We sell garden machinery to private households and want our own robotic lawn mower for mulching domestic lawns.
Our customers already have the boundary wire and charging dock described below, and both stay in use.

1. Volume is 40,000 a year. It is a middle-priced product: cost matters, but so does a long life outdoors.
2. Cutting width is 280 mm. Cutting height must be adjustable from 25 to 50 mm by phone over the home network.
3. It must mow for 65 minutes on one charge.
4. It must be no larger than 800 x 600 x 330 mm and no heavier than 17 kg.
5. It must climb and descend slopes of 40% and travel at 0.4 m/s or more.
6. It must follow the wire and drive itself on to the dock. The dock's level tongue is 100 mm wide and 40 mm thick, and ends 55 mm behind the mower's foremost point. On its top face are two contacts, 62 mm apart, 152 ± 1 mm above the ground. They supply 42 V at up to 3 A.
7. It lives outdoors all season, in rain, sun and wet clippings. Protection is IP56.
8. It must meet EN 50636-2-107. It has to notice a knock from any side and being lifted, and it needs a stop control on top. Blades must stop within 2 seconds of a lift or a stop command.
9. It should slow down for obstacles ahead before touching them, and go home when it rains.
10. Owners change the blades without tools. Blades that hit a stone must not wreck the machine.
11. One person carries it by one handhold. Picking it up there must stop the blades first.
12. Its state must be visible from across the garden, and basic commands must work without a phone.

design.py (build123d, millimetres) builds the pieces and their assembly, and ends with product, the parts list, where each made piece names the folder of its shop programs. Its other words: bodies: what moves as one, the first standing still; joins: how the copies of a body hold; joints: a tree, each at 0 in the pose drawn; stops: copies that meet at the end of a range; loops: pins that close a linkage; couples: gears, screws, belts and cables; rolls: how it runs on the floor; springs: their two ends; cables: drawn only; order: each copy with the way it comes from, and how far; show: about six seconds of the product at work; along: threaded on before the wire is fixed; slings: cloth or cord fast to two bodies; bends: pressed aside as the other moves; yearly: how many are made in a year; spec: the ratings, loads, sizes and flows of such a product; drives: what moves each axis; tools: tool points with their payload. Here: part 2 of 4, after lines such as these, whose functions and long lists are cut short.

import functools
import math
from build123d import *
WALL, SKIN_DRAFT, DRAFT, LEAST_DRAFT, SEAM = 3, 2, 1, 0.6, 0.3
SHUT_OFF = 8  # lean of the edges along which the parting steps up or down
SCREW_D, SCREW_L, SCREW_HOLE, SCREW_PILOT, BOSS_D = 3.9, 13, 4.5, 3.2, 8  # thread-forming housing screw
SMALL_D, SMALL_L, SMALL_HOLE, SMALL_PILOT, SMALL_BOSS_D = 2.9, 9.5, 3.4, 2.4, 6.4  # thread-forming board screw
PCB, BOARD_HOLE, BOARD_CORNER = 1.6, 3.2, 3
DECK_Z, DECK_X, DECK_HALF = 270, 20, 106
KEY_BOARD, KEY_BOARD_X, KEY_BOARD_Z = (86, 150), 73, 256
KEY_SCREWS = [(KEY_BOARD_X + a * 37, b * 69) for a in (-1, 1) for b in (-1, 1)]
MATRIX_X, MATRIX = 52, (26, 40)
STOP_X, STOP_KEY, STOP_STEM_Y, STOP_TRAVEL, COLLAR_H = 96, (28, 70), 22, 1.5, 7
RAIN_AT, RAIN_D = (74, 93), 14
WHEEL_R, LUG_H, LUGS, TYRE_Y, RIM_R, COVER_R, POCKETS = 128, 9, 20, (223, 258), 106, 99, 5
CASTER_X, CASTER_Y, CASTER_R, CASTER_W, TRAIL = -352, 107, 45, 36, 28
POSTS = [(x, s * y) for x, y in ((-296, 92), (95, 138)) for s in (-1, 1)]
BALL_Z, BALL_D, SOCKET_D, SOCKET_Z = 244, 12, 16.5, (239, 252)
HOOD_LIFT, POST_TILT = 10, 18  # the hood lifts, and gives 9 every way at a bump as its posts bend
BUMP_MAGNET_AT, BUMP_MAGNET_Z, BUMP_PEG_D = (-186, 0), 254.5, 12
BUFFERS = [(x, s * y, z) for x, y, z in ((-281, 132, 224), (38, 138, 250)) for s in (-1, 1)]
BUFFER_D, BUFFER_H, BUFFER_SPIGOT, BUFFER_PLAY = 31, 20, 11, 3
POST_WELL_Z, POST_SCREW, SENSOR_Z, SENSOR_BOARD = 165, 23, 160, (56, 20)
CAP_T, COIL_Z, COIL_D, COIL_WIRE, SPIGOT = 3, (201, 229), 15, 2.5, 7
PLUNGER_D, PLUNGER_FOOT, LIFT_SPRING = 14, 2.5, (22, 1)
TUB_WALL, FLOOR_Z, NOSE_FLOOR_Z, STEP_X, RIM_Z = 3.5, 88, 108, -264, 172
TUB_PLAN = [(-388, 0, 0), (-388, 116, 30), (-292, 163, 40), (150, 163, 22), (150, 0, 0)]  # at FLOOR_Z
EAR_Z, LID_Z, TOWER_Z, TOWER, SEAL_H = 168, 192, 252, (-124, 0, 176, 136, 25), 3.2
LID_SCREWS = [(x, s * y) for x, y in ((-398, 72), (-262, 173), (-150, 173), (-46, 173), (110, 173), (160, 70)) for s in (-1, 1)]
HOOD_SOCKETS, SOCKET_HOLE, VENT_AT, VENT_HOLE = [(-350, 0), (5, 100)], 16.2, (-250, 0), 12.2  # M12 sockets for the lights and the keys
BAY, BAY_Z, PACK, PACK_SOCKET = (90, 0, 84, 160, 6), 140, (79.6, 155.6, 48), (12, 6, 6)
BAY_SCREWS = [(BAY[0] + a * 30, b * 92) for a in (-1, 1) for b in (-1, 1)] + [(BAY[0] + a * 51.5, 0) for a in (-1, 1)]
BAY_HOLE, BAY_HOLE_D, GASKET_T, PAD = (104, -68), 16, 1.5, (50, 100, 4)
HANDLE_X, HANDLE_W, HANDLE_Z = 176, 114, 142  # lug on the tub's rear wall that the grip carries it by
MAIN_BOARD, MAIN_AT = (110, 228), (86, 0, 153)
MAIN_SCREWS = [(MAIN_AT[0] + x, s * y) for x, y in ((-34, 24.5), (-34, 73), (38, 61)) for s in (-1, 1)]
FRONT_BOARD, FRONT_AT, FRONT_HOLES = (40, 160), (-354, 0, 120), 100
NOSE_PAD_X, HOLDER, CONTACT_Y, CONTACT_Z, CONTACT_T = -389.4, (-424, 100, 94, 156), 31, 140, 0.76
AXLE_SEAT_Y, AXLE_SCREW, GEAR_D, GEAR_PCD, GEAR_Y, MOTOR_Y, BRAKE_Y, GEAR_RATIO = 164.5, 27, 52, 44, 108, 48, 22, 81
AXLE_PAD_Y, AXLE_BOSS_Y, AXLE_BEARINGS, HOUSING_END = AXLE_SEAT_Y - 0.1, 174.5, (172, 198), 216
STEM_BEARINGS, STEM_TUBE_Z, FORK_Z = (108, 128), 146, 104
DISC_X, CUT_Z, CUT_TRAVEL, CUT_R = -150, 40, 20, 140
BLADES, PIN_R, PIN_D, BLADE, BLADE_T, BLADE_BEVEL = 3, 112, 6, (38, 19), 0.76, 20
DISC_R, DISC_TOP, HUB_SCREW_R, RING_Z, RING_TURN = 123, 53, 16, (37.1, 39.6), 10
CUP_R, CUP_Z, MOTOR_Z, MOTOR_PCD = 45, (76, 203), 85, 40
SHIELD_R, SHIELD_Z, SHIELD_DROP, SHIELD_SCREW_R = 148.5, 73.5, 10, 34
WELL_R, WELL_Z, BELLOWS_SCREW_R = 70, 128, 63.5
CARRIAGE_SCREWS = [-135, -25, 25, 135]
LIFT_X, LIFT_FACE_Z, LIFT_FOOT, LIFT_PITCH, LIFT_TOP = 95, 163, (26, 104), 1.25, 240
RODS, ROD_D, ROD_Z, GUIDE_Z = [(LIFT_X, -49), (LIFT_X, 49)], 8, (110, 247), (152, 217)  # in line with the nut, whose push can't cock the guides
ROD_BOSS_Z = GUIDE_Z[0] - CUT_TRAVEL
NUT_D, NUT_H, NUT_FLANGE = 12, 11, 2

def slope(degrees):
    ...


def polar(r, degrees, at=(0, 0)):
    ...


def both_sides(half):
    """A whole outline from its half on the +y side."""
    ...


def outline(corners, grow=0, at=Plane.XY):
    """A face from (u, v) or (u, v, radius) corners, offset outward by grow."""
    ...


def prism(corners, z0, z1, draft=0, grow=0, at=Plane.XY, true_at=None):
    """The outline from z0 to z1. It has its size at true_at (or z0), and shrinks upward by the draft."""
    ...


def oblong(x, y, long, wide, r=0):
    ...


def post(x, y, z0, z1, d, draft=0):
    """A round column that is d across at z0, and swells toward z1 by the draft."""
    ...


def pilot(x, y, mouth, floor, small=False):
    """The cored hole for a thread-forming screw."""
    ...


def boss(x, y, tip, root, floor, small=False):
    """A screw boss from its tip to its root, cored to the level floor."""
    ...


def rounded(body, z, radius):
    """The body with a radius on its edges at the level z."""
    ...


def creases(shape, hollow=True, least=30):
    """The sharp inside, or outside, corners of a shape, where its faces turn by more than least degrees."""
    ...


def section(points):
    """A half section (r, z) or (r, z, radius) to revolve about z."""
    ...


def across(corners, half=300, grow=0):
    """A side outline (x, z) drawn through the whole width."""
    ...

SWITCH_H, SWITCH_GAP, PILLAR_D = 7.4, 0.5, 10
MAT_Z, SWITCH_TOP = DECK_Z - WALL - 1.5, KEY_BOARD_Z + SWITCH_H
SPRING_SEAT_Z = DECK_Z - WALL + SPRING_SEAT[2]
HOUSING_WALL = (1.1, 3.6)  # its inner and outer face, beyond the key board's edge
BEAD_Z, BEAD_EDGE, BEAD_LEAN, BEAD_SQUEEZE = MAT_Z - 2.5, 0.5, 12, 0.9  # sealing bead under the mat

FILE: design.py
def make_display_window():
    pane = oblong(MATRIX_X, 0, *MATRIX, 3)
    with BuildPart() as window:
        add(prism(pane, DECK_Z - WALL, DECK_Z, DRAFT))
        add(prism(pane, DECK_Z - WALL, DECK_Z - WALL + 1.2, grow=1.6))
    return window.part


STOP_TOP = DECK_Z + COLLAR_H + 6


def make_stop_key():
    cap, low, lip = oblong(STOP_X, 0, *STOP_KEY, 8), DECK_Z - WALL + STOP_TRAVEL + 0.5, DECK_Z + COLLAR_H - 2
    spigot = (STOP_X, 0, SPRING_SEAT_Z + STOP_TRAVEL, STOP_TOP - 2)
    with BuildPart() as key:
        add(prism(cap, lip, STOP_TOP, DRAFT))
        fillet(key.faces().sort_by(Axis.Z)[-1].edges(), 2.5)
        add(rounded(prism(cap, low, lip, 1, 1.9), lip, 0.6))
        add([rounded(prism(cap, low, z, 1, grow), z, 1) for z, grow in ((lip - 2, -0.1), (STOP_TOP - 2, -1.9))], mode=Mode.SUBTRACT)
        add([post(STOP_X, s * STOP_STEM_Y, DECK_Z - WALL, STOP_TOP - 2, 2.8, LEAST_DRAFT) for s in (-1, 1)])
        add(post(*spigot, 7.8, LEAST_DRAFT).cut(post(*spigot, 5.2, -LEAST_DRAFT)))
    return key.part


HOUSING_Z, SPEAKER_AT = 237, (KEY_BOARD_X, -30)
KEY_VENT_AT = (48, 45)  # a membrane vent keeps the air's pressure off the mat
KEY_CABLE_AT, TAIL_LEAD_AT, RAIN_LEAD_AT = (KEY_BOARD_X, 28), (KEY_BOARD_X + 29, 46), (RAIN_AT[0], 60)
# Blind grommets, pierced under their cable's size; the plug passes the hole before the grommet goes in.
KEY_GROMMET, LEAD_GROMMET = (15, 20, 25, 1.5, 2, 5), (8, 12, 16, 1.5, 2, 2.6)  # bore, hole, flange, panel, thickness of a flange, cable


def make_key_housing():
    plan, floor, seat = oblong(KEY_BOARD_X, 0, *KEY_BOARD, 3), HOUSING_Z + 2.5, KEY_BOARD_Z - PCB
    with BuildPart() as tray:
        add(rounded(prism(plan, HOUSING_Z, BEAD_Z + BEAD_SQUEEZE, -DRAFT, HOUSING_WALL[1], true_at=MAT_Z), HOUSING_Z, 3.75))
        add(prism(plan, floor, MAT_Z + 1, -DRAFT, HOUSING_WALL[0], true_at=MAT_Z), mode=Mode.SUBTRACT)
        # a pillar through the board takes a blow on the stop key, and two ribs pass it to the walls
        add([prism(oblong(KEY_BOARD_X, s * 4.5, KEY_BOARD[0] + 3.5, 1.8), floor, seat - 3.4, LEAST_DRAFT) for s in (-1, 1)])
        fillet(creases(tray.part), 1.25)
        add([post(x, y, seat, floor, 10.4, DRAFT) for x, y in KEY_SCREWS])
        add([post(x, y, seat - 2, HOUSING_Z, 6.4, DRAFT) for x, y in KEY_SCREWS], mode=Mode.SUBTRACT)
        add([post(x, y, seat - 2, seat, SMALL_HOLE) for x, y in KEY_SCREWS], mode=Mode.SUBTRACT)
        add([post(STOP_X, 0, seat, floor, PILLAR_D + 4, DRAFT), post(STOP_X, 0, MAT_Z, seat, PILLAR_D, DRAFT)])
        add([post(STOP_X, 0, seat - 2.5, HOUSING_Z, PILLAR_D - 1, DRAFT), post(STOP_X, 0, MAT_Z - 2.5, seat - 2.5, PILLAR_D - 5, DRAFT)], mode=Mode.SUBTRACT)
        # ring for the loudspeaker, its sound holes, and the seats of three grommets
        add(post(*SPEAKER_AT, floor + 2, floor, 39.5).cut(post(*SPEAKER_AT, floor, floor + 2, 36.2)))
        add([post(*polar(r, 360 / n * k, SPEAKER_AT), HOUSING_Z, floor, 3) for r, n in ((0, 1), (4.5, 6), (9, 12), (13.5, 18)) for k in range(n)], mode=Mode.SUBTRACT)
        for place, (_, hole, flange, panel, *_) in ((KEY_CABLE_AT, KEY_GROMMET), (TAIL_LEAD_AT, LEAD_GROMMET), (RAIN_LEAD_AT, LEAD_GROMMET)):
            add([post(*place, HOUSING_Z, floor, hole), post(*place, HOUSING_Z + panel, floor, flange + 2, 30)], mode=Mode.SUBTRACT)
        add(post(*KEY_VENT_AT, HOUSING_Z, floor, VENT_HOLE), mode=Mode.SUBTRACT)
    return tray.part


def make_speaker():
    with BuildPart() as speaker:
        revolve(section([(15.6, 0), (18, 0), (18, -1.5), (14.5, -3), (8, -3), (8, -5.5), (0, -5.5), (0, -1.2), (15.6, -0.7)]), Axis.Z)
    return speaker.part


def make_rain_sensor():
    with BuildPart() as sensor:
        revolve(section([(0, -WALL), (RAIN_D / 2 - 0.4, -WALL), (RAIN_D / 2, 0.4 - WALL), (RAIN_D / 2, 0), (10, 0), (10, 2.5, 1), (0, 2.5)]), Axis.Z)
        with Locations((0, -4, 2.5), (0, 4, 2.5)):
            Cylinder(1.5, 3)
    return sensor.part


# ================================================================ chassis, drawn in place
BELLOWS_SCREWS = [polar(BELLOWS_SCREW_R, 45 * (k + 0.5)) for k in range(8)]
LIFT_FEET = [(DISC_X + LIFT_X, s * LIFT_FOOT[0]) for s in (-1, 1)]
FRONT_SCREWS = [(FRONT_AT[0], s * FRONT_HOLES / 2) for s in (-1, 1)]
AXLES = [Plane((0, 0, WHEEL_R), (0, 0, 1), (0, s, 0)) for s in (-1, 1)]
NOSE = Plane((0, 0, 0), (0, 1, 0), (1, 0, 0))


def tub_wall(grow, z0, z1):
    return prism(both_sides(TUB_PLAN), z0, z1, -DRAFT, grow, true_at=FLOOR_Z)


def tub_hull(grow, top):
    """The tub filled to the level top; its floor steps up under the nose."""
    floor = [(-450, NOSE_FLOOR_Z), (STEP_X - 5, NOSE_FLOOR_Z, 6), (STEP_X + 4, FLOOR_Z, 8), (200, FLOOR_Z)]
    return tub_wall(grow, FLOOR_Z - 5, top) & across([*floor, (200, 200), (-450, 200)], grow=grow)


def rim(grow, z0, z1, draft=0):
    """The outline of the tub's rim, for lid and seal."""
    return prism(both_sides(TUB_PLAN), z0, z1, draft, grow + (RIM_Z - FLOOR_Z) * slope(DRAFT), true_at=RIM_Z)


def ear_place(x, y):
    """At a lid screw, with x toward the rim."""
    return Pos(x, y) * Rot(0, 0, 0 if x < -390 else 180 if x > 150 else -math.copysign(90, y))


def lid_ear(x, y, z0, z1, draft):
    """A tongue from a lid screw in to the rim."""
    return ear_place(x, y) * prism([(-5.5, -7.5, 5), (12, -7.5), (12, 7.5), (-5.5, 7.5, 5)], z0, z1, draft)


def tub_gusset(x, y):
    """It takes the seal's load from an ear's boss into the wall."""
    side = across([(3, EAR_Z - 1), (11, EAR_Z - 1), (11, EAR_Z - 27), (3, EAR_Z - 11)], 5)
    return ear_place(x, y) * (side & prism(oblong(7, 0, 12, 2.6), EAR_Z - 28, EAR_Z, -LEAST_DRAFT, true_at=EAR_Z))


def lid_gussets(x, y):
    """One on each side of the screw's head."""
    foot, top = EAR_Z + WALL, RIM_Z + SEAL_H + 2.2
    side = across([(0, foot - 1), (7, foot - 1), (7, top), (5, top), (0, foot + 1)], 10)
    return [ear_place(x, y) * (side & prism(oblong(4, s * 6, 12, 1.8), foot - 1, top, DRAFT)) for s in (-1, 1)]


def tub_cores():
    """What side cores take out of the walls: for each axle the gearbox's hole and four blind pilots, and the contact bolts' holes."""
    axles = [[axle * post(0, 0, 157, AXLE_PAD_Y, GEAR_D + 0.6), *(axle * pilot(x, y, AXLE_BOSS_Y, AXLE_BOSS_Y - 11) for x, y in AXLE_SCREWS)] for axle in AXLES]
    return [*axles, [NOSE * post(s * CONTACT_Y, CONTACT_Z, NOSE_PAD_X, -383, 4.5) for s in (-1, 1)]]


def axle_bosses(axle):
    """They find the axle housing and take its torque; no screw passes the wall."""
    return [axle * post(x, y, AXLE_BOSS_Y, AXLE_PAD_Y, BOSS_D, LEAST_DRAFT) for x, y in AXLE_SCREWS]


@functools.cache
def tub_blank():
    t, floor = TUB_WALL, FLOOR_Z + TUB_WALL
    well = lambda grow: rounded(post(DISC_X, 0, WELL_Z + grow, 80, 2 * (WELL_R + grow), DRAFT), WELL_Z + grow, WALL / 2 + grow)
    bay = lambda grow: rounded(prism(oblong(*BAY), 80, BAY_Z + grow, DRAFT, grow, true_at=BAY_Z), BAY_Z + grow, t / 2 + grow)
    stems = [(CASTER_X, s * CASTER_Y) for s in (-1, 1)]
    with BuildPart() as room:
        add(tub_hull(-t, RIM_Z + 1))
        add([well(t), bay(t), *(post(x, y, STEM_TUBE_Z, NOSE_FLOOR_Z, 30.6, LEAST_DRAFT) for x, y in stems)], mode=Mode.SUBTRACT)
        fillet([edge for edge in creases(room.part, hollow=False) if edge.center().Z < RIM_Z], t / 2)
        # ribs across and along the floor
        ribs = [prism(oblong(x, 0, 2, 340), FLOOR_Z, floor + 8, LEAST_DRAFT) for x in (-235, -150, -34, 34)]
        ribs += [prism(oblong(-55, s * 112, 410, 2), FLOOR_Z, floor + 7, LEAST_DRAFT) for s in (-1, 1)]
        add(ribs, mode=Mode.SUBTRACT)
        add([post(DISC_X + x, y, ROD_BOSS_Z, FLOOR_Z, 14, LEAST_DRAFT) for x, y in RODS], mode=Mode.SUBTRACT)
        add([prism(oblong(DISC_X + x - 22, y, 42, 2.4), FLOOR_Z, WELL_Z - 6, LEAST_DRAFT) for x, y in RODS], mode=Mode.SUBTRACT)
        add([post(DISC_X + x, y, WELL_Z + 12, WELL_Z, BOSS_D, LEAST_DRAFT) for x, y in BELLOWS_SCREWS], mode=Mode.SUBTRACT)
        add([post(x, y, FLOOR_Z + 13, FLOOR_Z, BOSS_D, LEAST_DRAFT) for x, y in BAY_SCREWS], mode=Mode.SUBTRACT)
        add([prism(oblong(x, y, 13, 2.2), FLOOR_Z, floor + 6, LEAST_DRAFT) for x, y in BAY_SCREWS if not y], mode=Mode.SUBTRACT)
        add([boss(x, y, LIFT_FOOT[1], FLOOR_Z, floor) for x, y in LIFT_FEET], mode=Mode.SUBTRACT)
        add([boss(x, y, MAIN_AT[2], BAY_Z + 1, BAY_Z + t, True) for x, y in MAIN_SCREWS], mode=Mode.SUBTRACT)
        add([boss(x, y, FRONT_AT[2], NOSE_FLOOR_Z + 1, NOSE_FLOOR_Z + t, True) for x, y in FRONT_SCREWS], mode=Mode.SUBTRACT)
    with BuildPart() as tub:
        add(tub_hull(0, EAR_Z))
        add(well(0), mode=Mode.SUBTRACT)
        fillet([edge for edge in creases(tub.part, hollow=False) if edge.center().Z < EAR_Z - 1], 1.5 * t)
        add(prism(both_sides(TUB_PLAN), EAR_Z, RIM_Z, DRAFT, (EAR_Z - FLOOR_Z) * slope(DRAFT)))
        add(bay(0), mode=Mode.SUBTRACT)
        add([axle * prism(oblong(0, 0, 72, 72, 9), 161, AXLE_PAD_Y) for axle in AXLES])
        add(NOSE * prism(oblong(0, CONTACT_Z, HOLDER[1], 24, 3), NOSE_PAD_X, -387))
        add([lid_ear(x, y, EAR_Z - WALL, EAR_Z, -DRAFT).fuse(post(x, y, EAR_Z - 12, EAR_Z - 1, BOSS_D, LEAST_DRAFT)) for x, y in LID_SCREWS])
        add([tub_gusset(x, y) for x, y in LID_SCREWS])
        rear, half = TUB_PLAN[-1][0], HANDLE_W / 2
        handle = lambda x: [(x, -half), (HANDLE_X, -half, 9), (HANDLE_X, half, 9), (x, half)]
        hollow = prism(handle(rear - 20), HANDLE_Z - 1, EAR_Z - t, DRAFT, -t, true_at=HANDLE_Z).cut(tub_wall(0, FLOOR_Z, EAR_Z))
        add(prism(handle(rear), HANDLE_Z, EAR_Z, -DRAFT, true_at=EAR_Z).cut(hollow.fillet(t / 2, [edge for edge in creases(hollow, hollow=False) if edge.center().Z > HANDLE_Z])))
        add(room.part, mode=Mode.SUBTRACT)
        add([pilot(x, y, EAR_Z, EAR_Z - 12) for x, y in LID_SCREWS], mode=Mode.SUBTRACT)
        add(post(DISC_X, 0, WELL_Z, WELL_Z + t, 2 * CUP_R + 7), mode=Mode.SUBTRACT)
        for x, y in RODS:
            seat = post(DISC_X + x, y, ROD_Z[0], ROD_BOSS_Z, ROD_D - 0.08).fuse(post(DISC_X + x, y, ROD_BOSS_Z - 0.8, ROD_BOSS_Z, ROD_D - 0.08, 30))
            add([seat, post(DISC_X + x, y, ROD_Z[0] - t, FLOOR_Z, ROD_D, DRAFT)], mode=Mode.SUBTRACT)
        add([pilot(DISC_X + x, y, WELL_Z, WELL_Z + 9.5) for x, y in BELLOWS_SCREWS], mode=Mode.SUBTRACT)
        add([pilot(x, y, FLOOR_Z, FLOOR_Z + 10.5) for x, y in BAY_SCREWS], mode=Mode.SUBTRACT)
        add(post(*BAY_HOLE, BAY_Z, BAY_Z + t, BAY_HOLE_D), mode=Mode.SUBTRACT)
        # seats for two bearings 6000 in each caster tube
        low, high = STEM_BEARINGS
        seats = Solid.revolve(section([(0, low), (13.4, low), (12.97, low + 0.5), (12.97, low + 8), (11.6, low + 8), (11.45, high), (12.97, high), (12.97, high + 8), (13.1, STEM_TUBE_Z), (0, STEM_TUBE_Z)]), 360, Axis.Z)
        add([Pos(x, y) * seats for x, y in stems], mode=Mode.SUBTRACT)
    return tub.part


def make_tub():
    with BuildPart() as tub:
        add(tub_blank())
        add([stud for axle in AXLES for stud in axle_bosses(axle)])
        add([core for slide in tub_cores() for core in slide], mode=Mode.SUBTRACT)
    return tub.part


SEAL_INSET, SEAL_LEAN, SEAL_SQUEEZE = 1.1, 23, 0.9  # the lid seal's flanks, from the edges of the tub's rim


def make_lid_seal():
    """A wedge in section, drawn free. Its narrow edge stays on the rim where the lid bows between its screws."""
    with BuildPart() as seal:
        add(rim(-SEAL_INSET, RIM_Z - SEAL_SQUEEZE, RIM_Z + SEAL_H, -SEAL_LEAN))
        add(rim(SEAL_INSET - TUB_WALL, RIM_Z - 2, RIM_Z + 4, SEAL_LEAN), mode=Mode.SUBTRACT)
    return seal.part


BUMP_SCREWS = [(BUMP_MAGNET_AT[0], s * POST_SCREW) for s in (-1, 1)]
BUMP_SENSOR_Z, GATE_Z = TOWER_Z - 12, BUFFERS[-1][2] + BUFFER_H


def buffer_tower(z):
    """A hollow cone up to a buffer's foot, and the spigot that it is stretched over."""
    r, top = BUFFER_SPIGOT / 2, z + BUFFER_H - 1
    outside = [(0, LID_Z - 1), (17.5, LID_Z - 1), (17.5, LID_Z), (16, LID_Z, WALL / 2), (8, z), (r, z), (r - 0.2, top - 1), (r - 1, top), (0, top)]
    inside = [(0, LID_Z - WALL - 1), (17.5, LID_Z - WALL - 1), (17.5, LID_Z - WALL), (13.5, LID_Z - WALL, 1.5 * WALL), (5.6, z - 2.8, 1.2), (3.1, z - 2.8), (2.9, top - 2.5), (0, top - 2.5)]
    return [Solid.revolve(section(points), 360, Axis.Z) for points in (outside, inside)]


def make_lid():
    groove, inside = RIM_Z + SEAL_H, -TUB_WALL - 0.6
    tower = lambda grow: rounded(prism(oblong(*TOWER), LID_Z - 6, TOWER_Z + grow, 2, grow, true_at=LID_Z), TOWER_Z + grow, 1.5 * WALL + grow)
    post_bosses = [(x + s * POST_SCREW, y) for x, y in POSTS for s in (-1, 1)]
    with BuildPart() as room:
        add(rounded(rim(inside - 2.6, EAR_Z - 1, LID_Z - WALL, DRAFT), LID_Z - WALL, WALL / 2))
        add(tower(-WALL))
        fillet(creases(room.part), 1.5 * WALL)
        add(post(*TOWER[:2], GATE_Z - WALL, TOWER_Z - WALL, 6.4, 15))
        ribs = [prism(oblong(x, 0, 1.4, 340), LID_Z - 10, LID_Z, -LEAST_DRAFT) for x in (-232, -14)]
        add(ribs, mode=Mode.SUBTRACT)
        add([boss(x, y, BUMP_SENSOR_Z, TOWER_Z, TOWER_Z - WALL, True) for x, y in BUMP_SCREWS], mode=Mode.SUBTRACT)
        # sockets for the guide rods; they also end the carriage's way up
        socket = GUIDE_Z[1] + CUT_TRAVEL
        add([post(DISC_X + x, y, socket, TOWER_Z, 13, LEAST_DRAFT).cut(post(DISC_X + x, y, TOWER_Z - WALL, socket, ROD_D + 0.1, LEAST_DRAFT))
             .cut(post(DISC_X + x, y, socket + 1, socket, ROD_D + 0.2, 40)) for x, y in RODS], mode=Mode.SUBTRACT)
    with BuildPart() as lid:
        add(rounded(rim(inside, groove, LID_Z, DRAFT), LID_Z, WALL / 2 + 2.6))
        add(tower(0))
        add(post(*TOWER[:2], GATE_Z, TOWER_Z, 11, 15))  # a hollow cone for the sprue
        add(rounded(rim(3, EAR_Z, groove + 2.6, DRAFT), groove + 2.6, 2.5))
        fillet(creases(lid.part), WALL / 2)
        add([lid_ear(x, y, EAR_Z, EAR_Z + WALL, DRAFT) for x, y in LID_SCREWS])
        add([gusset for x, y in LID_SCREWS for gusset in lid_gussets(x, y)])
        add(rounded(rim(0.6, EAR_Z - 1, groove, DRAFT).cut(rim(inside, EAR_Z - 2, groove + 1, -DRAFT)), groove, 1), mode=Mode.SUBTRACT)
        add(room.part, mode=Mode.SUBTRACT)
        # closed wells for the posts' plungers, with bosses for the cap above and the Hall board below
        well = [(0, POST_WELL_Z - 2.5), (16.5, POST_WELL_Z - 2.5, 3.5), (17, LID_Z - WALL, 1.2), (18.5, LID_Z - WALL), (18.5, LID_Z - 1), (0, LID_Z - 1)]
        add([Pos(x, y) * Solid.revolve(section(well), 360, Axis.Z) for x, y in POSTS])
        add([post(x, y, SENSOR_Z, LID_Z - 1, 7.4, LEAST_DRAFT) for x, y in post_bosses])
        add([post(x, y, EAR_Z, EAR_Z + WALL, SCREW_HOLE) for x, y in LID_SCREWS], mode=Mode.SUBTRACT)
        add([rounded(post(x, y, POST_WELL_Z, LID_Z, 28, DRAFT), POST_WELL_Z, 0.9) for x, y in POSTS], mode=Mode.SUBTRACT)
        add([pilot(x, y, LID_Z, LID_Z - 16) for x, y in post_bosses], mode=Mode.SUBTRACT)
        add([pilot(x, y, SENSOR_Z, SENSOR_Z + 13, True) for x, y in post_bosses], mode=Mode.SUBTRACT)
        add([post(x, y, LID_Z - WALL, LID_Z, SOCKET_HOLE) for x, y in HOOD_SOCKETS] + [post(*VENT_AT, LID_Z - WALL, LID_Z, VENT_HOLE)], mode=Mode.SUBTRACT)
        for x, y, z in BUFFERS:
            outside, inside = buffer_tower(z)
            add(Pos(x, y) * outside)
            add(Pos(x, y) * inside, mode=Mode.SUBTRACT)
    return lid.part


def make_hood_buffer():
    """A bump stop of microcellular polyurethane; it takes the last 6 mm of a bump."""
    r, bore = BUFFER_D / 2, BUFFER_SPIGOT / 2 - 0.4
    with BuildPart() as buffer:
        revolve(section([(bore, 0), (r, 0), (r - 0.4, BUFFER_H, 3), (bore, BUFFER_H)]), Axis.Z)
    return buffer.part


def make_vent():
    with BuildPart() as vent:
        revolve(section([(3.5, -10), (6, -10), (6, 0), (8.5, 0), (8.5, 7, 1.5), (0, 7), (0, 3), (3.5, 3)]), Axis.Z)
    return vent.part


COVER_Z, GASKET = FLOOR_Z - GASKET_T, (2.2, 5.3)  # the gasket's free thickness, and its reach beyond the bay


def make_battery_cover():
    x, y, long, wide, r = BAY
    with BuildPart() as cover:
        add(prism(oblong(x, y, long + 30, wide + 40, 10), COVER_Z - WALL, COVER_Z, -2))
        add([post(x, y, FLOOR_Z, COVER_Z, BOSS_D) for x, y in BAY_SCREWS])
        # ribs that carry the pack, inside a rim that finds the bay
        add(prism(oblong(*BAY), COVER_Z, FLOOR_Z + 6, 2, 0.2).cut(prism(oblong(*BAY), COVER_Z, FLOOR_Z + 7, -1, -2)))
        add([prism(oblong(x, k * 45, long - 2, 1.8), COVER_Z, FLOOR_Z + 1, DRAFT) for k in (-1, 0, 1)])
        add([post(x, y, COVER_Z - WALL, FLOOR_Z, SCREW_HOLE) for x, y in BAY_SCREWS], mode=Mode.SUBTRACT)
    return cover.part


def make_battery_gasket():
    """Closed-cell foam, drawn free; the cover's spacers let it be squeezed by a third."""
    with BuildPart() as gasket:
        add(prism(oblong(*BAY), COVER_Z, COVER_Z + GASKET[0], grow=GASKET[1]))
        add(prism(oblong(*BAY), COVER_Z, FLOOR_Z + 1, grow=0.2), mode=Mode.SUBTRACT)
    return gasket.part

def make_battery():
    with BuildPart() as pack:
        Box(*PACK, align=(Align.CENTER, Align.CENTER, Align.MIN))
        fillet(pack.edges().filter_by(Axis.Z), 6)
        fillet(pack.edges().group_by(Axis.Z)[-1], 2)
        with Locations((BAY_HOLE[0] - BAY[0], BAY_HOLE[1], PACK[2])):
            Box(*PACK_SOCKET, align=(Align.CENTER, Align.CENTER, Align.MIN))
    return pack.part


def make_battery_pad():
    """Foam between pack and bay, drawn 1 thicker than its room."""
    with BuildPart() as pad:
        Box(*PAD, align=(Align.CENTER, Align.CENTER, Align.MIN))
    return pad.part


def make_contact_holder():
    """The chassis's nose, seen through the dock opening."""
    front, wide, low, high = HOLDER
    face, t = oblong(0, (low + high) / 2, wide, high - low, 4), 2.8
    recess = lambda grow: NOSE * rounded(prism(oblong(0, 136, 42, 26, 3), front - 1, front + 8 + grow, 8, grow), front + 8 + grow, 1 + grow)
    with BuildPart() as room:
        add(prism([(y, z, r + 1) for y, z, r in face], front + t, NOSE_PAD_X + 1, -DRAFT, -t, NOSE, NOSE_PAD_X))
        add(recess(0.75 * t), mode=Mode.SUBTRACT)
        add([NOSE * post(s * CONTACT_Y, CONTACT_Z, NOSE_PAD_X + 1, front, 11.4, LEAST_DRAFT) for s in (-1, 1)], mode=Mode.SUBTRACT)
        fillet(room.faces().filter_by(Plane.YZ).group_by(Axis.X)[0].edges(), 1)
    with BuildPart() as holder:
        add(prism(face, front, NOSE_PAD_X, -DRAFT, at=NOSE, true_at=NOSE_PAD_X))
        fillet(holder.faces().sort_by(Axis.X)[0].edges(), 2)
        add(recess(0), mode=Mode.SUBTRACT)
        add(room.part, mode=Mode.SUBTRACT)
        add([NOSE * post(s * CONTACT_Y, CONTACT_Z, front, NOSE_PAD_X, 4.4, 0.5) for s in (-1, 1)], mode=Mode.SUBTRACT)
        # one O-ring seals each bolt's shank, another its tube to the tub; two nibs keep the contact upright
        for s in (-1, 1):
            add([NOSE * post(s * CONTACT_Y, CONTACT_Z, front + 2, front, 6.4, DRAFT), NOSE * post(s * CONTACT_Y, CONTACT_Z, NOSE_PAD_X - 1.15, NOSE_PAD_X, 8.2, DRAFT)], mode=Mode.SUBTRACT)
            add([NOSE * post(s * CONTACT_Y + k * (CONTACT_W / 2 + 1.7), CONTACT_Z + 5, front + 0.5, front - 1.5, 3, -DRAFT) for k in (-1, 1)])
    return holder.part


CONTACT_W, CONTACT_FOOT, CONTACT_RISE, CONTACT_REACH, CONTACT_BEND = 12, 9, 11, 30, 2.4
CONTACT_LEAD, CONTACT_LEAD_ANGLE = 10, 30  # the tip is bent up, so that the dock's tongue runs in under the leaf and lifts it


def make_charging_contact():
    """The foot lies on z = 0 with the bolt's hole on the origin; the leaf stands up at +x, behind the bumper's dock opening."""
    t, r, knee = CONTACT_T, CONTACT_BEND, (CONTACT_RISE, CONTACT_REACH)
    tip = polar(CONTACT_LEAD, 90 - CONTACT_LEAD_ANGLE, knee)
    under_tip, under_knee = polar(t, 180 - CONTACT_LEAD_ANGLE, tip), (CONTACT_RISE - t, CONTACT_REACH + t * slope(CONTACT_LEAD_ANGLE / 2))
    with BuildPart() as contact:
        add(across([(-CONTACT_FOOT, 0), (CONTACT_RISE, 0, r + t), (*knee, r), tip, under_tip, (*under_knee, r + t), (CONTACT_RISE - t, t, r), (-CONTACT_FOOT, t)], CONTACT_W / 2))
        corners = contact.edges().filter_by(lambda edge: abs(edge.length - t) < 0.01)
        fillet(corners.group_by(Axis.Z)[-1] + corners.group_by(Axis.X)[0], 3)
        Cylinder(2.2, 5, mode=Mode.SUBTRACT)
    return contact.part


def make_ring_terminal():
    with BuildPart() as terminal:
        with BuildSketch():
            Circle(4)
            with Locations((6, 0)):
                Rectangle(8, 4)
            Circle(2.15, mode=Mode.SUBTRACT)
        extrude(amount=0.8)
        with Locations((13.5, 0, 2.2)):
            Cylinder(2.2, 9, rotation=(0, 90, 0))
    return terminal.part


# ================================================================ hood post, round the origin
CAP_Z = LID_Z + CAP_T
SPIGOT_D = COIL_D - 2 * COIL_WIRE + 0.3  # the end coils open as they are screwed on, and bed into it; their groove isn't drawn


def make_post_plunger():
    r, foot, spigot = PLUNGER_D / 2, POST_WELL_Z + PLUNGER_FOOT, SPIGOT_D / 2
    with BuildPart() as plunger:
        revolve(section([(0, POST_WELL_Z), (13, POST_WELL_Z), (13, foot - 0.15), (r, foot), (r, COIL_Z[0] - 0.5), (r - 0.5, COIL_Z[0]), (spigot, COIL_Z[0]), (spigot, COIL_Z[0] + SPIGOT - 0.8),
                         (spigot - 0.8, COIL_Z[0] + SPIGOT), (0, COIL_Z[0] + SPIGOT)]), Axis.Z)
        add(plunger_core(), mode=Mode.SUBTRACT)
    return plunger.part


def plunger_core():
    """The hollow of the plunger; its mouth takes the magnet."""
    z = POST_WELL_Z
    return Solid.revolve(section([(0, z), (4.4, z), (4.08, z + 0.3), (4.08, z + 3.3), (3.7, z + 3.3), (3.4, COIL_Z[0] - 3), (2.4, COIL_Z[0] - 1), (2.3, COIL_Z[0] + SPIGOT - 2.5), (0, COIL_Z[0] + SPIGOT - 2.5)]), 360, Axis.Z)


def make_post_cap():
    stop = POST_WELL_Z + PLUNGER_FOOT + HOOD_LIFT
    with BuildPart() as cap:
        add(prism([(-2 * POST_SCREW + 10, 0, 6), (0, -27.5, 17), (2 * POST_SCREW - 10, 0, 6), (0, 27.5, 17)], LID_Z, CAP_Z, 2, 1))
        add(post(0, 0, stop, LID_Z, 18.6, LEAST_DRAFT))
        revolve(section([(10.8, CAP_Z), (13.2, CAP_Z), (13.1, CAP_Z + 5, 0.5), (11, CAP_Z + 5)]), Axis.Z)
        revolve(section([(14.8, LID_Z), (16.9, LID_Z), (16.9, LID_Z + 1.15), (14.8, LID_Z + 1.15)]), Axis.Z, mode=Mode.SUBTRACT)
        add(post(0, 0, CAP_Z, stop, PLUNGER_D + 0.25, 0.5), mode=Mode.SUBTRACT)
        add([post(s * POST_SCREW, 0, LID_Z, CAP_Z, SCREW_HOLE) for s in (-1, 1)], mode=Mode.SUBTRACT)
    return cap.part


def ball_core():
    return post(0, 0, COIL_Z[1] - SPIGOT - 0.001, BALL_Z + 2.5, 4.2, -LEAST_DRAFT)


def make_post_ball():
    spigot, top = SPIGOT_D / 2, COIL_Z[1]
    with BuildPart() as stud:
        revolve(section([(0, top - SPIGOT), (spigot - 0.8, top - SPIGOT), (spigot, top - SPIGOT + 0.8), (spigot, top), (9, top), (9, top + 2.5), (4, top + 2.5, 1), (4, BALL_Z), (0, BALL_Z)]), Axis.Z)
        with Locations((0, 0, BALL_Z)):
            Sphere(BALL_D / 2)
        # a flat on the crown keeps the gate's vestige off the socket
        split(bisect_by=Plane.XY.offset(BALL_Z + BALL_D / 2 - 0.8), keep=Keep.BOTTOM)
        add(ball_core(), mode=Mode.SUBTRACT)
    return stud.part


def make_post_socket():
    low, high = SOCKET_Z
    with BuildPart() as socket:
        revolve(section([(6.8, low), (SOCKET_D / 2 + 0.3, low), (SOCKET_D / 2 + 0.3, high - 4.5), (4.5, high), (0, high), (0, BALL_Z), (5.3, BALL_Z), (5.3, low + 1.6)]), Axis.Z)
        with Locations((0, 0, BALL_Z)):
            Sphere(BALL_D / 2, mode=Mode.SUBTRACT)
    return socket.part


def folds(r_in, r_out, z0, z1, count, crest=0):
    """The zigzag of a bellows, from inner fold to inner fold."""
    return [((r_in, r_out)[k % 2], z0 + (z1 - z0) * k / (2 * count) + dz) for k in range(2 * count + 1) for dz in ((-crest / 2, crest / 2) if crest and k % 2 else (0,))]


def sleeve_section(inner, wall):
    """The half section of a rubber sleeve of even wall round the line of its inside."""
    points = [Vector(*p) for p in inner]
    normals = [Vector((b - a).Y, (a - b).X).normalized() for a, b in zip(points, points[1:])]
    outer = [p + (m + n) * (wall / (1 + m.dot(n))) for p, m, n in zip(points, normals[:1] + normals, normals + normals[-1:])]
    return inner + [(p.X, p.Y) for p in outer[::-1]]


def boot_line():
    """Both cuffs are moulded 5 % under their collars."""
    return [(12.5, CAP_Z), *folds(12.5, 15.5, CAP_Z + 6, COIL_Z[1] - 5, 3), (8.55, COIL_Z[1] - 0.5), (8.55, COIL_Z[1] + 2.5)]


def make_post_boot():
    with BuildPart() as boot:
        revolve(section(sleeve_section(boot_line(), 1.5)), Axis.Z)
    return boot.part


def coil(outer, wire, length):
    return post(0, 0, 0, length, outer).cut(post(0, 0, 0, length, outer - 2 * wire))


def make_post_lift_spring():
    with BuildPart() as spring:
        add(coil(*LIFT_SPRING, LID_Z - POST_WELL_Z - PLUNGER_FOOT))
    return spring.part


def make_post_bending_spring():
    with BuildPart() as spring:
        add(coil(COIL_D, COIL_WIRE, COIL_Z[1] - COIL_Z[0]))
    return spring.part


STOP_SPRING = (10, 0.7, STOP_TOP - 2 - SPRING_SEAT_Z)


def make_stop_spring():
    with BuildPart() as spring:
        add(coil(*STOP_SPRING))
    return spring.part


# ================================================================ drive wheel; z is its axis, measured from the mower's centre line
HUB_Y, WEB_Y, SHAFT_D, FLATS = (219, 243), 240, 12, 9.5
HOOK_Y, HOOK_HALF_ANGLE = 253, 5
DRIVE_PIN, DRIVE_PIN_Y = (5, 40), 237.4  # a cross pin in the shaft drives the wheel by a slot in its hub


def double_d(z0, z1, grow=0):
    """The wheel shaft's tang: round with two flats."""
    return post(0, 0, z0, z1, SHAFT_D + 2 * grow) & prism(oblong(0, 0, FLATS + 2 * grow, 20), z0, z1)


def sector(points, middle, half):
    return Solid.revolve(section(points), 2 * half, Axis.Z).rotate(Axis.Z, middle - half)


@functools.cache
def make_wheel():
    """The orange wheel; only its rim shows round the cover."""
    inboard, outboard = TYRE_Y
    lip = COVER_R + SEAM
    window = lambda top, half: (sector([(lip - 4, WEB_Y - 1), (lip + 2.6, WEB_Y - 1), (lip + 2.6, top), (lip - 4, top)], 0, half + 2)
                                & prism(oblong(lip, 0, 30, 2 * lip * slope(half)), WEB_Y - 2, top + 1, SHUT_OFF, true_at=top))
    with BuildPart() as wheel:
        revolve(section([(0, HUB_Y[0]), (9.6, HUB_Y[0]), (10, WEB_Y), (RIM_R - 2.6, WEB_Y), (RIM_R - 2.2, inboard), (RIM_R + 1, inboard), (RIM_R + 0.6, WEB_Y + 4),
                         (RIM_R + 0.3, outboard), (RIM_R - 0.5, outboard + 3, 1.5), (lip + 0.3, outboard + 3, 1), (lip, HOOK_Y), (lip - 0.3, HUB_Y[1]), (0, HUB_Y[1])]), Axis.Z)
        # a groove cores the rim out from behind; the cover's hooks catch on its windows
        revolve(section([(lip + 2.4, WEB_Y - 1), (RIM_R - 2.6, WEB_Y - 1), (RIM_R - 2.6, WEB_Y), (RIM_R - 2.9, outboard - 1), (lip + 2.7, outboard - 1)]), Axis.Z, mode=Mode.SUBTRACT)
        for k in range(2 * POCKETS):
            rib = prism([(8, -1.1), (RIM_R - 1, -1.1), (RIM_R - 1, 1.1), (8, 1.1)], HUB_Y[0] + 4, WEB_Y + 1, -LEAST_DRAFT, -0.3)
            tie = prism([(lip + 1.2, -1.1), (RIM_R - 1.5, -1.1), (RIM_R - 1.5, 1.1), (lip + 1.2, 1.1)], HUB_Y[0] + 4, outboard - 0.5, -LEAST_DRAFT, -0.3)
            add([solid.rotate(Axis.Z, 180 / POCKETS * (k + 0.5)) for solid in (rib, tie)])
        slot = oblong(0, 0, DRIVE_PIN[0] + 0.05, DRIVE_PIN[1] + 1, 1)
        add(prism(slot, HUB_Y[0], WEB_Y, -LEAST_DRAFT, 3.2, true_at=WEB_Y))
        for k in range(POCKETS):
            add(window(HOOK_Y - 6, HOOK_HALF_ANGLE + 1).rotate(Axis.Z, 360 / POCKETS * (k + 0.5)), mode=Mode.SUBTRACT)
            # a smaller window between two hooks clears the stub of the cover's gate, whichever way the cover goes on
            add(window(HUB_Y[1] + 2.6, 2).rotate(Axis.Z, 360 / POCKETS * k), mode=Mode.SUBTRACT)
        add([post(0, 0, *HUB_Y, SHAFT_D + 0.1), prism(slot, HUB_Y[0], WEB_Y, LEAST_DRAFT, true_at=DRIVE_PIN_Y)], mode=Mode.SUBTRACT)
    return wheel.part


@functools.cache
def make_tyre():
    inboard, outboard = TYRE_Y
    tread = WHEEL_R - LUG_H
    with BuildPart() as tyre:
        revolve(section([(RIM_R + 1, inboard), (tread, inboard), (tread - 0.7, outboard - 3, 1), (tread - 4, outboard - 3), (tread - 4.3, outboard, 1.5),
                         (RIM_R + 0.3, outboard), (RIM_R + 0.6, WEB_Y + 4)]), Axis.Z)
        # a deep groove from the inboard side keeps the walls even
        revolve(section([(RIM_R + 4.4, inboard), (tread - 4, inboard), (tread - 4.8, outboard - 7, 1), (RIM_R + 5, outboard - 7, 1)]), Axis.Z, mode=Mode.SUBTRACT)
        lug = [(tread - 3.5, -5.5), (WHEEL_R + 0.6, 0, 0.6), (tread - 3.5, 5.5)]
        root = [(tread - 7, -6), (tread - 3, -5), (tread - 3, 5), (tread - 7, 6)]
        # each lug falls away toward the outboard side
        crown = across([(0, 200), (WHEEL_R + 6, 200), (WHEEL_R + 6, outboard - 40), (WHEEL_R - 2.2, outboard), (0, outboard)], 10)
        for k in range(LUGS):
            add([solid.rotate(Axis.Z, 360 / LUGS * k) for solid in (prism(lug, inboard, outboard - 0.4, LEAST_DRAFT, 0.4) & crown, prism(root, outboard - 4, outboard - 0.4, LEAST_DRAFT))])
    return tyre.part


def make_wheel_cover():
    edge, crease, hub = TYRE_Y[1] + 1.5, 262, 263.5
    pocket = [(22, -9, 4), (67, -28, 14), (89, -14, 6), (89, 14, 6), (67, 28, 14), (22, 9, 4)]
    floor, wall, lean = 254.5, 2.2, 42
    level = lambda corners, z, grow: outline(corners, grow / math.cos(math.radians(lean)) + (z - 263) * slope(lean), Plane.XY.offset(z)).outer_wire()
    dish = lambda grow: rounded(Solid.make_loft([level([(x, y, max(r, 10)) for x, y, r in pocket], floor - grow, grow), level(pocket, 266, grow)], ruled=True), floor - grow, wall / 2 + grow)
    pockets = lambda grow: [Rot(0, 0, 360 / POCKETS * k) * dish(grow) for k in range(POCKETS)]
    with BuildPart() as room:
        revolve(section([(0, 240), (COVER_R - wall + 0.4, 240), (COVER_R - wall, edge - wall, 1.5), (71, crease - wall, 60), (20, hub - wall - 0.4, 60), (0, hub - wall - 0.4)]), Axis.Z)
        add(pockets(wall), mode=Mode.SUBTRACT)
        fillet([edge for edge in creases(room.part, hollow=False) if edge.center().Z > floor], wall / 2)
    with BuildPart() as cover:
        revolve(section([(0, HUB_Y[1]), (COVER_R - 0.1, HUB_Y[1]), (COVER_R - 0.4, edge, 0.8), (71, crease), (27, hub - 0.6), (26, hub), (0, hub)]), Axis.Z)
        add(room.part, mode=Mode.SUBTRACT)
        add(pockets(0), mode=Mode.SUBTRACT)
        # five barbs on the skirt snap into the wheel
        barb = [(COVER_R - 1, HUB_Y[1]), (COVER_R, HUB_Y[1]), (COVER_R + 0.8, HOOK_Y - 6.6), (COVER_R + 0.8, HOOK_Y - 6.1), (COVER_R - 1, HOOK_Y - 6.1)]
        add([sector(barb, 360 / POCKETS * (k + 0.5), HOOK_HALF_ANGLE) for k in range(POCKETS)])
    return cover.part


# ---------------------------------------------------------------- wheel drive
AXLE_SCREWS = [(a * AXLE_SCREW, b * AXLE_SCREW) for a in (-1, 1) for b in (-1, 1)]
GEAR_SCREWS = [polar(GEAR_PCD / 2, 90 * k) for k in range(4)]
AXLE_FLANGE, AXLE_CUP_Y = AXLE_SEAT_Y + 3.6, AXLE_BOSS_Y + 2.8
SHAFT_END, SHAFT_TANG, SHAFT_COLLAR, TANG_FLATS = 256, 155, 3, FLATS - 0.05


def make_axle_housing():
    inner, outer = AXLE_BEARINGS
    with BuildPart() as housing:
        add(prism(oblong(0, 0, 70, 70, 8), AXLE_SEAT_Y, AXLE_FLANGE, 2))
        add(post(0, 0, HOUSING_END, AXLE_FLANGE, 34.2, LEAST_DRAFT))
        add([post(x, y, AXLE_CUP_Y, AXLE_FLANGE, BOSS_D + 5, DRAFT) for x, y in AXLE_SCREWS])
        for k in range(4):
            gusset = [(15, AXLE_FLANGE), (33, AXLE_FLANGE), (33, AXLE_FLANGE + 6), (15, HOUSING_END - 8)]
            add((across(gusset, 5) & prism(oblong(25, 0, 40, 3), AXLE_FLANGE, HOUSING_END, LEAST_DRAFT)).rotate(Axis.Z, 45 + 90 * k))
        fillet([edge for edge in creases(housing.part) if abs(edge.tangent_at(0.5).Z) > 0.9], 1.5)
        fillet([edge for edge in creases(housing.part) if edge.center().Z < AXLE_FLANGE + 0.1], 1.2)
        add([post(x, y, AXLE_FLANGE, AXLE_FLANGE + 2, 7.4, 10) for x, y in GEAR_SCREWS], mode=Mode.SUBTRACT)
        # seats for two bearings 6001 and a lip seal; six ribs between them are their shoulders
        revolve(section([(0, AXLE_SEAT_Y), (14.9, AXLE_SEAT_Y), (14.42, AXLE_SEAT_Y + 0.5), (14.3, inner), (13.97, inner + 0.5), (13.97, inner + 8), (13.7, outer), (13.97, outer),
                         (13.97, outer + 2.9), (14.1, outer + 8), (14.4, outer + 9.5), (14.87, outer + 9.5), (15.02, HOUSING_END - 0.6), (15.4, HOUSING_END), (0, HOUSING_END)]), Axis.Z, mode=Mode.SUBTRACT)
        add([prism(oblong(13.5, 0, 3.6, 2), inner + 8, outer, -LEAST_DRAFT).rotate(Axis.Z, 60 * k + 15) for k in range(6)])
        revolve(section([(27.7, AXLE_SEAT_Y), (30.4, AXLE_SEAT_Y), (30.4, AXLE_PAD_Y + 1.5, 0.4), (27.7, AXLE_PAD_Y + 1.5, 0.4)]), Axis.Z, mode=Mode.SUBTRACT)
        add([post(x, y, AXLE_BOSS_Y, AXLE_SEAT_Y, BOSS_D + 0.4, DRAFT).fuse(post(x, y, AXLE_BOSS_Y, AXLE_CUP_Y, SCREW_HOLE)) for x, y in AXLE_SCREWS], mode=Mode.SUBTRACT)
        add([post(x, y, AXLE_SEAT_Y, AXLE_FLANGE, 4.5) for x, y in GEAR_SCREWS], mode=Mode.SUBTRACT)
    return housing.part


def make_wheel_shaft():
    """The nut draws its washer against the shoulder, so no screw load rests on the plastic hub."""
    r, collar, groove, thread = SHAFT_D / 2, AXLE_BEARINGS[0], AXLE_BEARINGS[1] + 8, HUB_Y[1]
    with BuildPart() as shaft:
        revolve(section([(0, SHAFT_TANG), (r - 0.8, SHAFT_TANG), (r, SHAFT_TANG + 0.8), (r, collar - SHAFT_COLLAR), (8, collar - SHAFT_COLLAR), (8, collar), (r, collar),
                         (r, groove), (5.75, groove), (5.75, groove + 1.1), (r, groove + 1.1), (r, thread - 0.5), (r - 0.5, thread), (3.1, thread), (3.1, thread + 2.5),
                         (4, thread + 2.5), (4, SHAFT_END - 0.9), (3.1, SHAFT_END), (0, SHAFT_END)]), Axis.Z)
        add([prism(oblong(s * (TANG_FLATS / 2 + 2), 0, 4, 14), SHAFT_TANG, collar - SHAFT_COLLAR - 1) for s in (-1, 1)], mode=Mode.SUBTRACT)
        add(Plane.XZ * post(0, DRIVE_PIN_Y, -SHAFT_D, SHAFT_D, DRIVE_PIN[0]), mode=Mode.SUBTRACT)
    return shaft.part


def make_gearbox_case():
    r = GEAR_D / 2
    with BuildPart() as case:
        revolve(section([(5.2, GEAR_Y), (r, GEAR_Y), (r, AXLE_SEAT_Y), (14.25, AXLE_SEAT_Y), (14.25, AXLE_SEAT_Y + 2), (10.05, AXLE_SEAT_Y + 2), (10.05, 150), (22, 150), (22, GEAR_Y + 4), (5.2, GEAR_Y + 4)]), Axis.Z)
        add([post(x, y, AXLE_SEAT_Y, AXLE_SEAT_Y - 9, 4) for x, y in GEAR_SCREWS], mode=Mode.SUBTRACT)
    return case.part


def make_gearbox_output():
    """The planet carriers and the hollow output."""
    with BuildPart() as output:
        revolve(section([(5.2, GEAR_Y + 4.1), (21, GEAR_Y + 4.1), (21, 149.9), (10, 149.9), (10, AXLE_SEAT_Y + 2), (0, AXLE_SEAT_Y + 2), (0, GEAR_Y + 15), (5.2, GEAR_Y + 15)]), Axis.Z)
        add(double_d(SHAFT_TANG - 1, AXLE_SEAT_Y + 2, 0.03), mode=Mode.SUBTRACT)
    return output.part


def make_wheel_motor_stator():
    """Its case also holds the spring-applied brake, behind the windings."""
    with BuildPart() as stator:
        revolve(section([(0, BRAKE_Y), (GEAR_D / 2, BRAKE_Y, 3), (GEAR_D / 2, GEAR_Y), (4.05, GEAR_Y), (4.05, GEAR_Y - 9), (13.4, GEAR_Y - 9), (13.4, MOTOR_Y + 16), (4.05, MOTOR_Y + 16),
                         (4.05, BRAKE_Y + 7), (0, BRAKE_Y + 7)]), Axis.Z)
    return stator.part


def make_wheel_motor_rotor():
    """Magnet rotor with the first sun gear."""
    with BuildPart() as rotor:
        revolve(section([(0, BRAKE_Y + 8), (4, BRAKE_Y + 8), (4, MOTOR_Y + 16.1), (13, MOTOR_Y + 16.1), (13, GEAR_Y - 9.1), (4, GEAR_Y - 9.1), (4, GEAR_Y + 2), (5, GEAR_Y + 2), (5, GEAR_Y + 14), (0, GEAR_Y + 14)]), Axis.Z)
    return rotor.part


# ================================================================ caster; the stem stands on the origin
FORK_HALF, STEM_FOOT, AXLE_D, CASTER_SCREW_R = 19.6, 89, 8, 24


def fork_pins():
    return [Plane.XZ * post(TRAIL, CASTER_R, s * (FORK_HALF - 3), s * 40, AXLE_D + 0.1) for s in (-1, 1)]


@functools.cache
def fork_blank():
    """The fork before two side pins open the axle's holes."""
    plan = [(-17, -FORK_HALF, 14), (70, -FORK_HALF), (70, FORK_HALF), (-17, FORK_HALF, 14)]
    side = [(-30, 86), (0, 86, 12), (TRAIL - 12, CASTER_R - 11, 8), (TRAIL + 12, CASTER_R - 11, 8), (TRAIL + 9, FORK_Z + 6), (-30, FORK_Z + 6)]
    with BuildPart() as fork:
        add(prism(plan, 20, FORK_Z, DRAFT, 4.2, true_at=CASTER_R) & across(side, 40))
        room = prism(plan, 10, FORK_Z - 4, DRAFT, true_at=CASTER_R).cut(post(0, 0, STEM_FOOT, FORK_Z - 1, 17, DRAFT))
        add(rounded(room, FORK_Z - 4, 2), mode=Mode.SUBTRACT)
        add(prism(oblong(0, 0, 3, 2 * FORK_HALF + 2), STEM_FOOT + 1, FORK_Z - 1, -DRAFT))
        add(post(0, 0, STEM_FOOT, FORK_Z, 10), mode=Mode.SUBTRACT)
    return fork.part


def make_caster_fork():
    with BuildPart() as fork:
        add(fork_blank())
        add(fork_pins(), mode=Mode.SUBTRACT)
    return fork.part


def make_caster_stem():
    """The fork is moulded over its knurled foot."""
    seat, groove = STEM_BEARINGS[0], STEM_BEARINGS[1] + 8
    with BuildPart() as stem:
        revolve(section([(0, STEM_FOOT), (5, STEM_FOOT), (5, FORK_Z), (7, FORK_Z), (7, seat), (5, seat), (5, groove), (4.8, groove), (4.8, groove + 1.1), (5, groove + 1.1),
                         (5, groove + 2.9), (4.4, groove + 3.5), (0, groove + 3.5)]), Axis.Z)
    return stem.part


def make_stem_cap():
    """Rubber plug over the stem."""
    with BuildPart() as cap:
        revolve(section([(0, 0), (10.5, 0), (10.6, -5), (12.6, -5), (13.4, -4), (13.4, 0), (15.5, 0), (15.5, 2, 0.8), (0, 2)]), Axis.Z)
    return cap.part


PIN_GRIP, CLIP_R, CLIP_SLOT = 2 * (FORK_HALF + 4.2) + 0.3, 3.5, 0.95  # groove for a clip DIN 6799 7


def make_caster_pin():
    r = AXLE_D / 2
    with BuildPart() as pin:
        revolve(section([(0, 2), (6, 2, 0.5), (6, 0), (r, 0), (r, -PIN_GRIP), (CLIP_R, -PIN_GRIP), (CLIP_R, -PIN_GRIP - CLIP_SLOT), (r, -PIN_GRIP - CLIP_SLOT), (r, -PIN_GRIP - 2.4), (r - 0.6, -PIN_GRIP - 3), (0, -PIN_GRIP - 3)]), Axis.Z)
    return pin.part


def make_caster_wheel_half():
    """Two of these, a quarter turn apart, make a caster wheel."""
    r, w, t = CASTER_R, CASTER_W / 2, 2.8
    wells, bosses = ([polar(CASTER_SCREW_R, a + k) for k in (0, 180)] for a in (0, 90))
    with BuildPart() as half:
        revolve(section([(0, 0), (r, 0), (r - 1.2, w, 10), (32, w), (30.5, w - 1.5), (8.5, w - 1.5), (7, w + 0.9), (0, w + 0.9)]), Axis.Z)
        revolve(section([(6.8, 0), (r - t, 0), (r - t - 1, w - t, 7), (33, w - t), (31.5, w - t - 1.5), (7, w - t - 1.5)]), Axis.Z, mode=Mode.SUBTRACT)
        add([post(x, y, 0, w - 3, 12.4, DRAFT) for x, y in wells])
        add([post(x, y, 3, w + 1, 8, DRAFT) for x, y in wells], mode=Mode.SUBTRACT)
        add([post(x, y, 0, 3, SCREW_HOLE).fuse(post(x, y, 0, 1.1, 6.1)) for x, y in wells], mode=Mode.SUBTRACT)
        add([post(x, y, 0, w - 3, BOSS_D, LEAST_DRAFT).fuse(post(x, y, 0, -1, 6)) for x, y in bosses])
        add([pilot(x, y, -1, w - t - 1.5) for x, y in bosses], mode=Mode.SUBTRACT)
        add(post(0, 0, w + 0.9, 0, AXLE_D + 0.2, LEAST_DRAFT), mode=Mode.SUBTRACT)
    return half.part


# ================================================================ cutting unit, round the disc's axis
BLADE_ANGLES = [360 / BLADES * k for k in range(BLADES)]
MOTOR_SCREWS = [polar(MOTOR_PCD / 2, 45 + 90 * k) for k in range(4)]
SHIELD_SCREWS = [polar(SHIELD_SCREW_R, 90 * k) for k in range(4)]
HUB_SCREWS = [polar(HUB_SCREW_R, a + 60) for a in BLADE_ANGLES]
CUP_EARS = [polar(CUP_R + 9, a) for a in CARRIAGE_SCREWS]
CARRIAGE_TOP, MOTOR_TOP, MOTOR_CABLE_AT = CUP_Z[1] + WALL, MOTOR_Z + 68, (0, -22)
MOTOR_GROMMET = (15, 20, 25, 1.5, 2)  # the motor's plug passes its hole


CAST_DRAFT, CAST_PILOT, SEAL_SEAT, SHAFT_HOLE, MOTOR_HOLE = 3, 3.5, (22, 7), 16, 4.4
MOTOR_SPIGOT = (SHAFT_HOLE - 0.02, 1.8)  # diameter, length; it centres the blade motor's shaft in the lip seal


def cup_casting():
    """The cup as it leaves the die, with stock in the seal's seat and the motor's holes. The motor's face lies on a raised floor, whose underside the disc fans."""
    (low, high), (seat, deep), under = CUP_Z, SEAL_SEAT, MOTOR_Z - WALL
    inside = [(SHAFT_HOLE / 2 - 0.6, MOTOR_Z), (31, MOTOR_Z, 1), (31.4, low + WALL, 1), (CUP_R - WALL, low + WALL, 1), (CUP_R - WALL + (high - low - WALL) * slope(DRAFT), high)]
    outside = [(CUP_R + (high - low) * slope(DRAFT), high), (CUP_R, low), (27.9, low), (27.5, under, 1), (seat / 2 + 3.4, under, 1), (seat / 2 + 3, low), (seat / 2 - 0.3, low),
               (seat / 2 - 0.65, low + deep - 0.5, 0.5), (SHAFT_HOLE / 2 - 0.4, low + deep - 0.5)]
    with BuildPart() as cup:
        revolve(section(inside + outside), Axis.Z)
        for a in CARRIAGE_SCREWS:
            add(prism([(CUP_R, -5), (CUP_R + 14, -5, 4.5), (CUP_R + 14, 5, 4.5), (CUP_R, 5)], high - WALL, high, -CAST_DRAFT).rotate(Axis.Z, a))
        add([post(x, y, high - 10, high - 1, BOSS_D, CAST_DRAFT) for x, y in CUP_EARS])
        add([post(x, y, low + 13, low + 1, BOSS_D, CAST_DRAFT) for x, y in SHIELD_SCREWS])
        # cored leads for the drill
        add([post(x, y, under, MOTOR_Z, MOTOR_HOLE - 0.6, CAST_DRAFT) for x, y in MOTOR_SCREWS], mode=Mode.SUBTRACT)
        add([post(x, y, low, low + 7, CAST_PILOT - 0.2, -CAST_DRAFT) for x, y in SHIELD_SCREWS], mode=Mode.SUBTRACT)
        add([post(x, y, high, high - 7, CAST_PILOT - 0.2, -CAST_DRAFT) for x, y in CUP_EARS], mode=Mode.SUBTRACT)
    return cup.part


def make_motor_cup():
    """Die-cast aluminium: it is the blade motor's heat sink."""
    (low, high), (seat, deep) = CUP_Z, SEAL_SEAT
    with BuildPart() as cup:
        add(cup_casting())
        revolve(section([(0, low), (seat / 2 + 0.5, low), (seat / 2, low + 0.5), (seat / 2, low + deep), (0, low + deep)]), Axis.Z, mode=Mode.SUBTRACT)
        add(post(0, 0, low + deep, MOTOR_Z, SHAFT_HOLE), mode=Mode.SUBTRACT)
        add([post(x, y, MOTOR_Z - WALL, MOTOR_Z, MOTOR_HOLE) for x, y in MOTOR_SCREWS], mode=Mode.SUBTRACT)
        add([post(x, y, low, low + 10, CAST_PILOT).fuse(post(x, y, low + 10, low + 11, CAST_PILOT, -59)) for x, y in SHIELD_SCREWS], mode=Mode.SUBTRACT)
        add([post(x, y, high, high - 10, CAST_PILOT) for x, y in CUP_EARS], mode=Mode.SUBTRACT)
    return cup.part


def coved_rib(x0, x1, y, z, high, thick=2.4):
    """A rib along x that stands on the level z, or hangs from it, with half its thickness as the radius at its roots."""
    inside = z - math.copysign(1, high)
    half = [(thick + 0.1, inside, 0), (thick + 0.1, z, 0), (thick / 2, z, thick / 2), (thick / 2 - abs(high) * slope(LEAST_DRAFT), z + high, 0)]
    return prism([(y + s * v, level, r) for s in (1, -1) for v, level, r in half[::s]], x0, x1, at=Plane.YZ)


def carriage_blank():
    """The carriage as moulded, with its guide bores cored undersize."""
    low, top, reach = CUP_Z[1], CARRIAGE_TOP, RODS[1][1]
    half = [(-53, 0, 40), (-48, 46, 12), (-8, 53, 40), (62, 53, 30), (80, reach + 9, 20), (LIFT_X + 10, reach + 9, 9)]
    with BuildPart() as carriage:
        add(prism(both_sides(half), low, top, 2))
        bore = 2 * (CUP_R - WALL + (low - CUP_Z[0] - WALL) * slope(DRAFT))
        spigot = [(-4.2, 1), (-4.2, 0), (-2.75, 0, 1.2), (-2.6, -4), (-0.6, -4), (-0.4, 0, 0.4), (0.2, 0), (0.2, 1)]  # from the cup's bore and rim
        revolve(section([(bore / 2 + r, low + z, *radius) for r, z, *radius in spigot]), Axis.Z)
        for x, y in RODS:
            add([post(x, y, GUIDE_Z[0], low + 1, 13, LEAST_DRAFT), post(x, y, GUIDE_Z[1], low + 1, 13, LEAST_DRAFT)])
        # two ribs, deepest at the guides, carry the cup; two more pass the nut's force to the guides
        side = across([(-8, top + 2), (-8, low - 2), (LIFT_X - 14, low - 34), (LIFT_X, low - 34), (LIFT_X, top + 10), (LIFT_X - 14, top + 10)])
        for s in (-1, 1):
            add([side & coved_rib(-10, LIFT_X - 1, s * (reach + 1), z, high) for z, high in ((top, 11), (low, -35))])
            add(Pos(LIFT_X, 0) * Rot(0, 0, 90) * coved_rib(1.5 - reach, reach - 1.5, s * 5.5, top, NUT_H - WALL - 0.5))
        add(post(LIFT_X, 0, low + NUT_H, low + 1, 17.5, DRAFT))
        # a driver reaches the lift bracket's screws between the ribs
        add([post(LIFT_X, s * LIFT_FOOT[0], low, top + 2, 8.4) for s in (-1, 1)], mode=Mode.SUBTRACT)
        add([post(x, y, *GUIDE_Z, ROD_D - 0.3, -LEAST_DRAFT) for x, y in RODS], mode=Mode.SUBTRACT)
        add(post(LIFT_X, 0, low, low + NUT_H, NUT_D - 0.3, -LEAST_DRAFT), mode=Mode.SUBTRACT)
        add([post(x, y, low, top, SCREW_HOLE) for x, y in CUP_EARS], mode=Mode.SUBTRACT)
        _, hole, flange, panel, _ = MOTOR_GROMMET
        add([post(*MOTOR_CABLE_AT, low, top, hole), post(*MOTOR_CABLE_AT, low + panel, top, flange + 2, 30)], mode=Mode.SUBTRACT)
    return carriage.part


def make_carriage():
    """Closes the motor cup, slides on the two rods and holds the lift nut."""
    with BuildPart() as carriage:
        add(carriage_blank())
        add([post(x, y, *GUIDE_Z, ROD_D + 0.2) for x, y in RODS], mode=Mode.SUBTRACT)
        add(post(LIFT_X, 0, CUP_Z[1], CUP_Z[1] + NUT_H, NUT_D), mode=Mode.SUBTRACT)
    return carriage.part


def make_guide_rod():
    with BuildPart() as rod:
        Cylinder(ROD_D / 2, ROD_Z[1] - ROD_Z[0], align=(Align.CENTER, Align.CENTER, Align.MIN))
        chamfer(rod.edges().filter_by(GeomType.CIRCLE), 0.8)
    return rod.part


def make_lift_nut():
    """Brass, M8, knurled into the carriage; its flange carries it."""
    with BuildPart() as nut:
        revolve(section([(4, -NUT_FLANGE), (8, -NUT_FLANGE), (8, 0), (NUT_D / 2 + 0.04, 0), (NUT_D / 2 + 0.04, NUT_H - 0.8), (5.4, NUT_H), (4, NUT_H)]), Axis.Z)
    return nut.part


THRUST_Z = LIFT_FACE_Z + 4.2  # the lead screw stands on the bracket, so the motor's shaft carries no weight
COUPLING_Z, SET_SCREW_Z = (THRUST_Z, LIFT_FACE_Z + 17), LIFT_FACE_Z + 10


def make_lead_screw():
    low, high = COUPLING_Z
    with BuildPart() as screw:
        revolve(section([(3.4, low), (6.5, low), (7, low + 0.5), (7, high), (3.1, high), (3.1, high + 2.5), (4, high + 2.5), (4, LIFT_TOP - 0.9), (3.1, LIFT_TOP), (0, LIFT_TOP),
                         (0, high - 2.5), (3, high - 2.5), (3, low + 0.4)]), Axis.Z)
        add(NOSE * post(0, SET_SCREW_Z, 0, 8, 4), mode=Mode.SUBTRACT)
    return screw.part
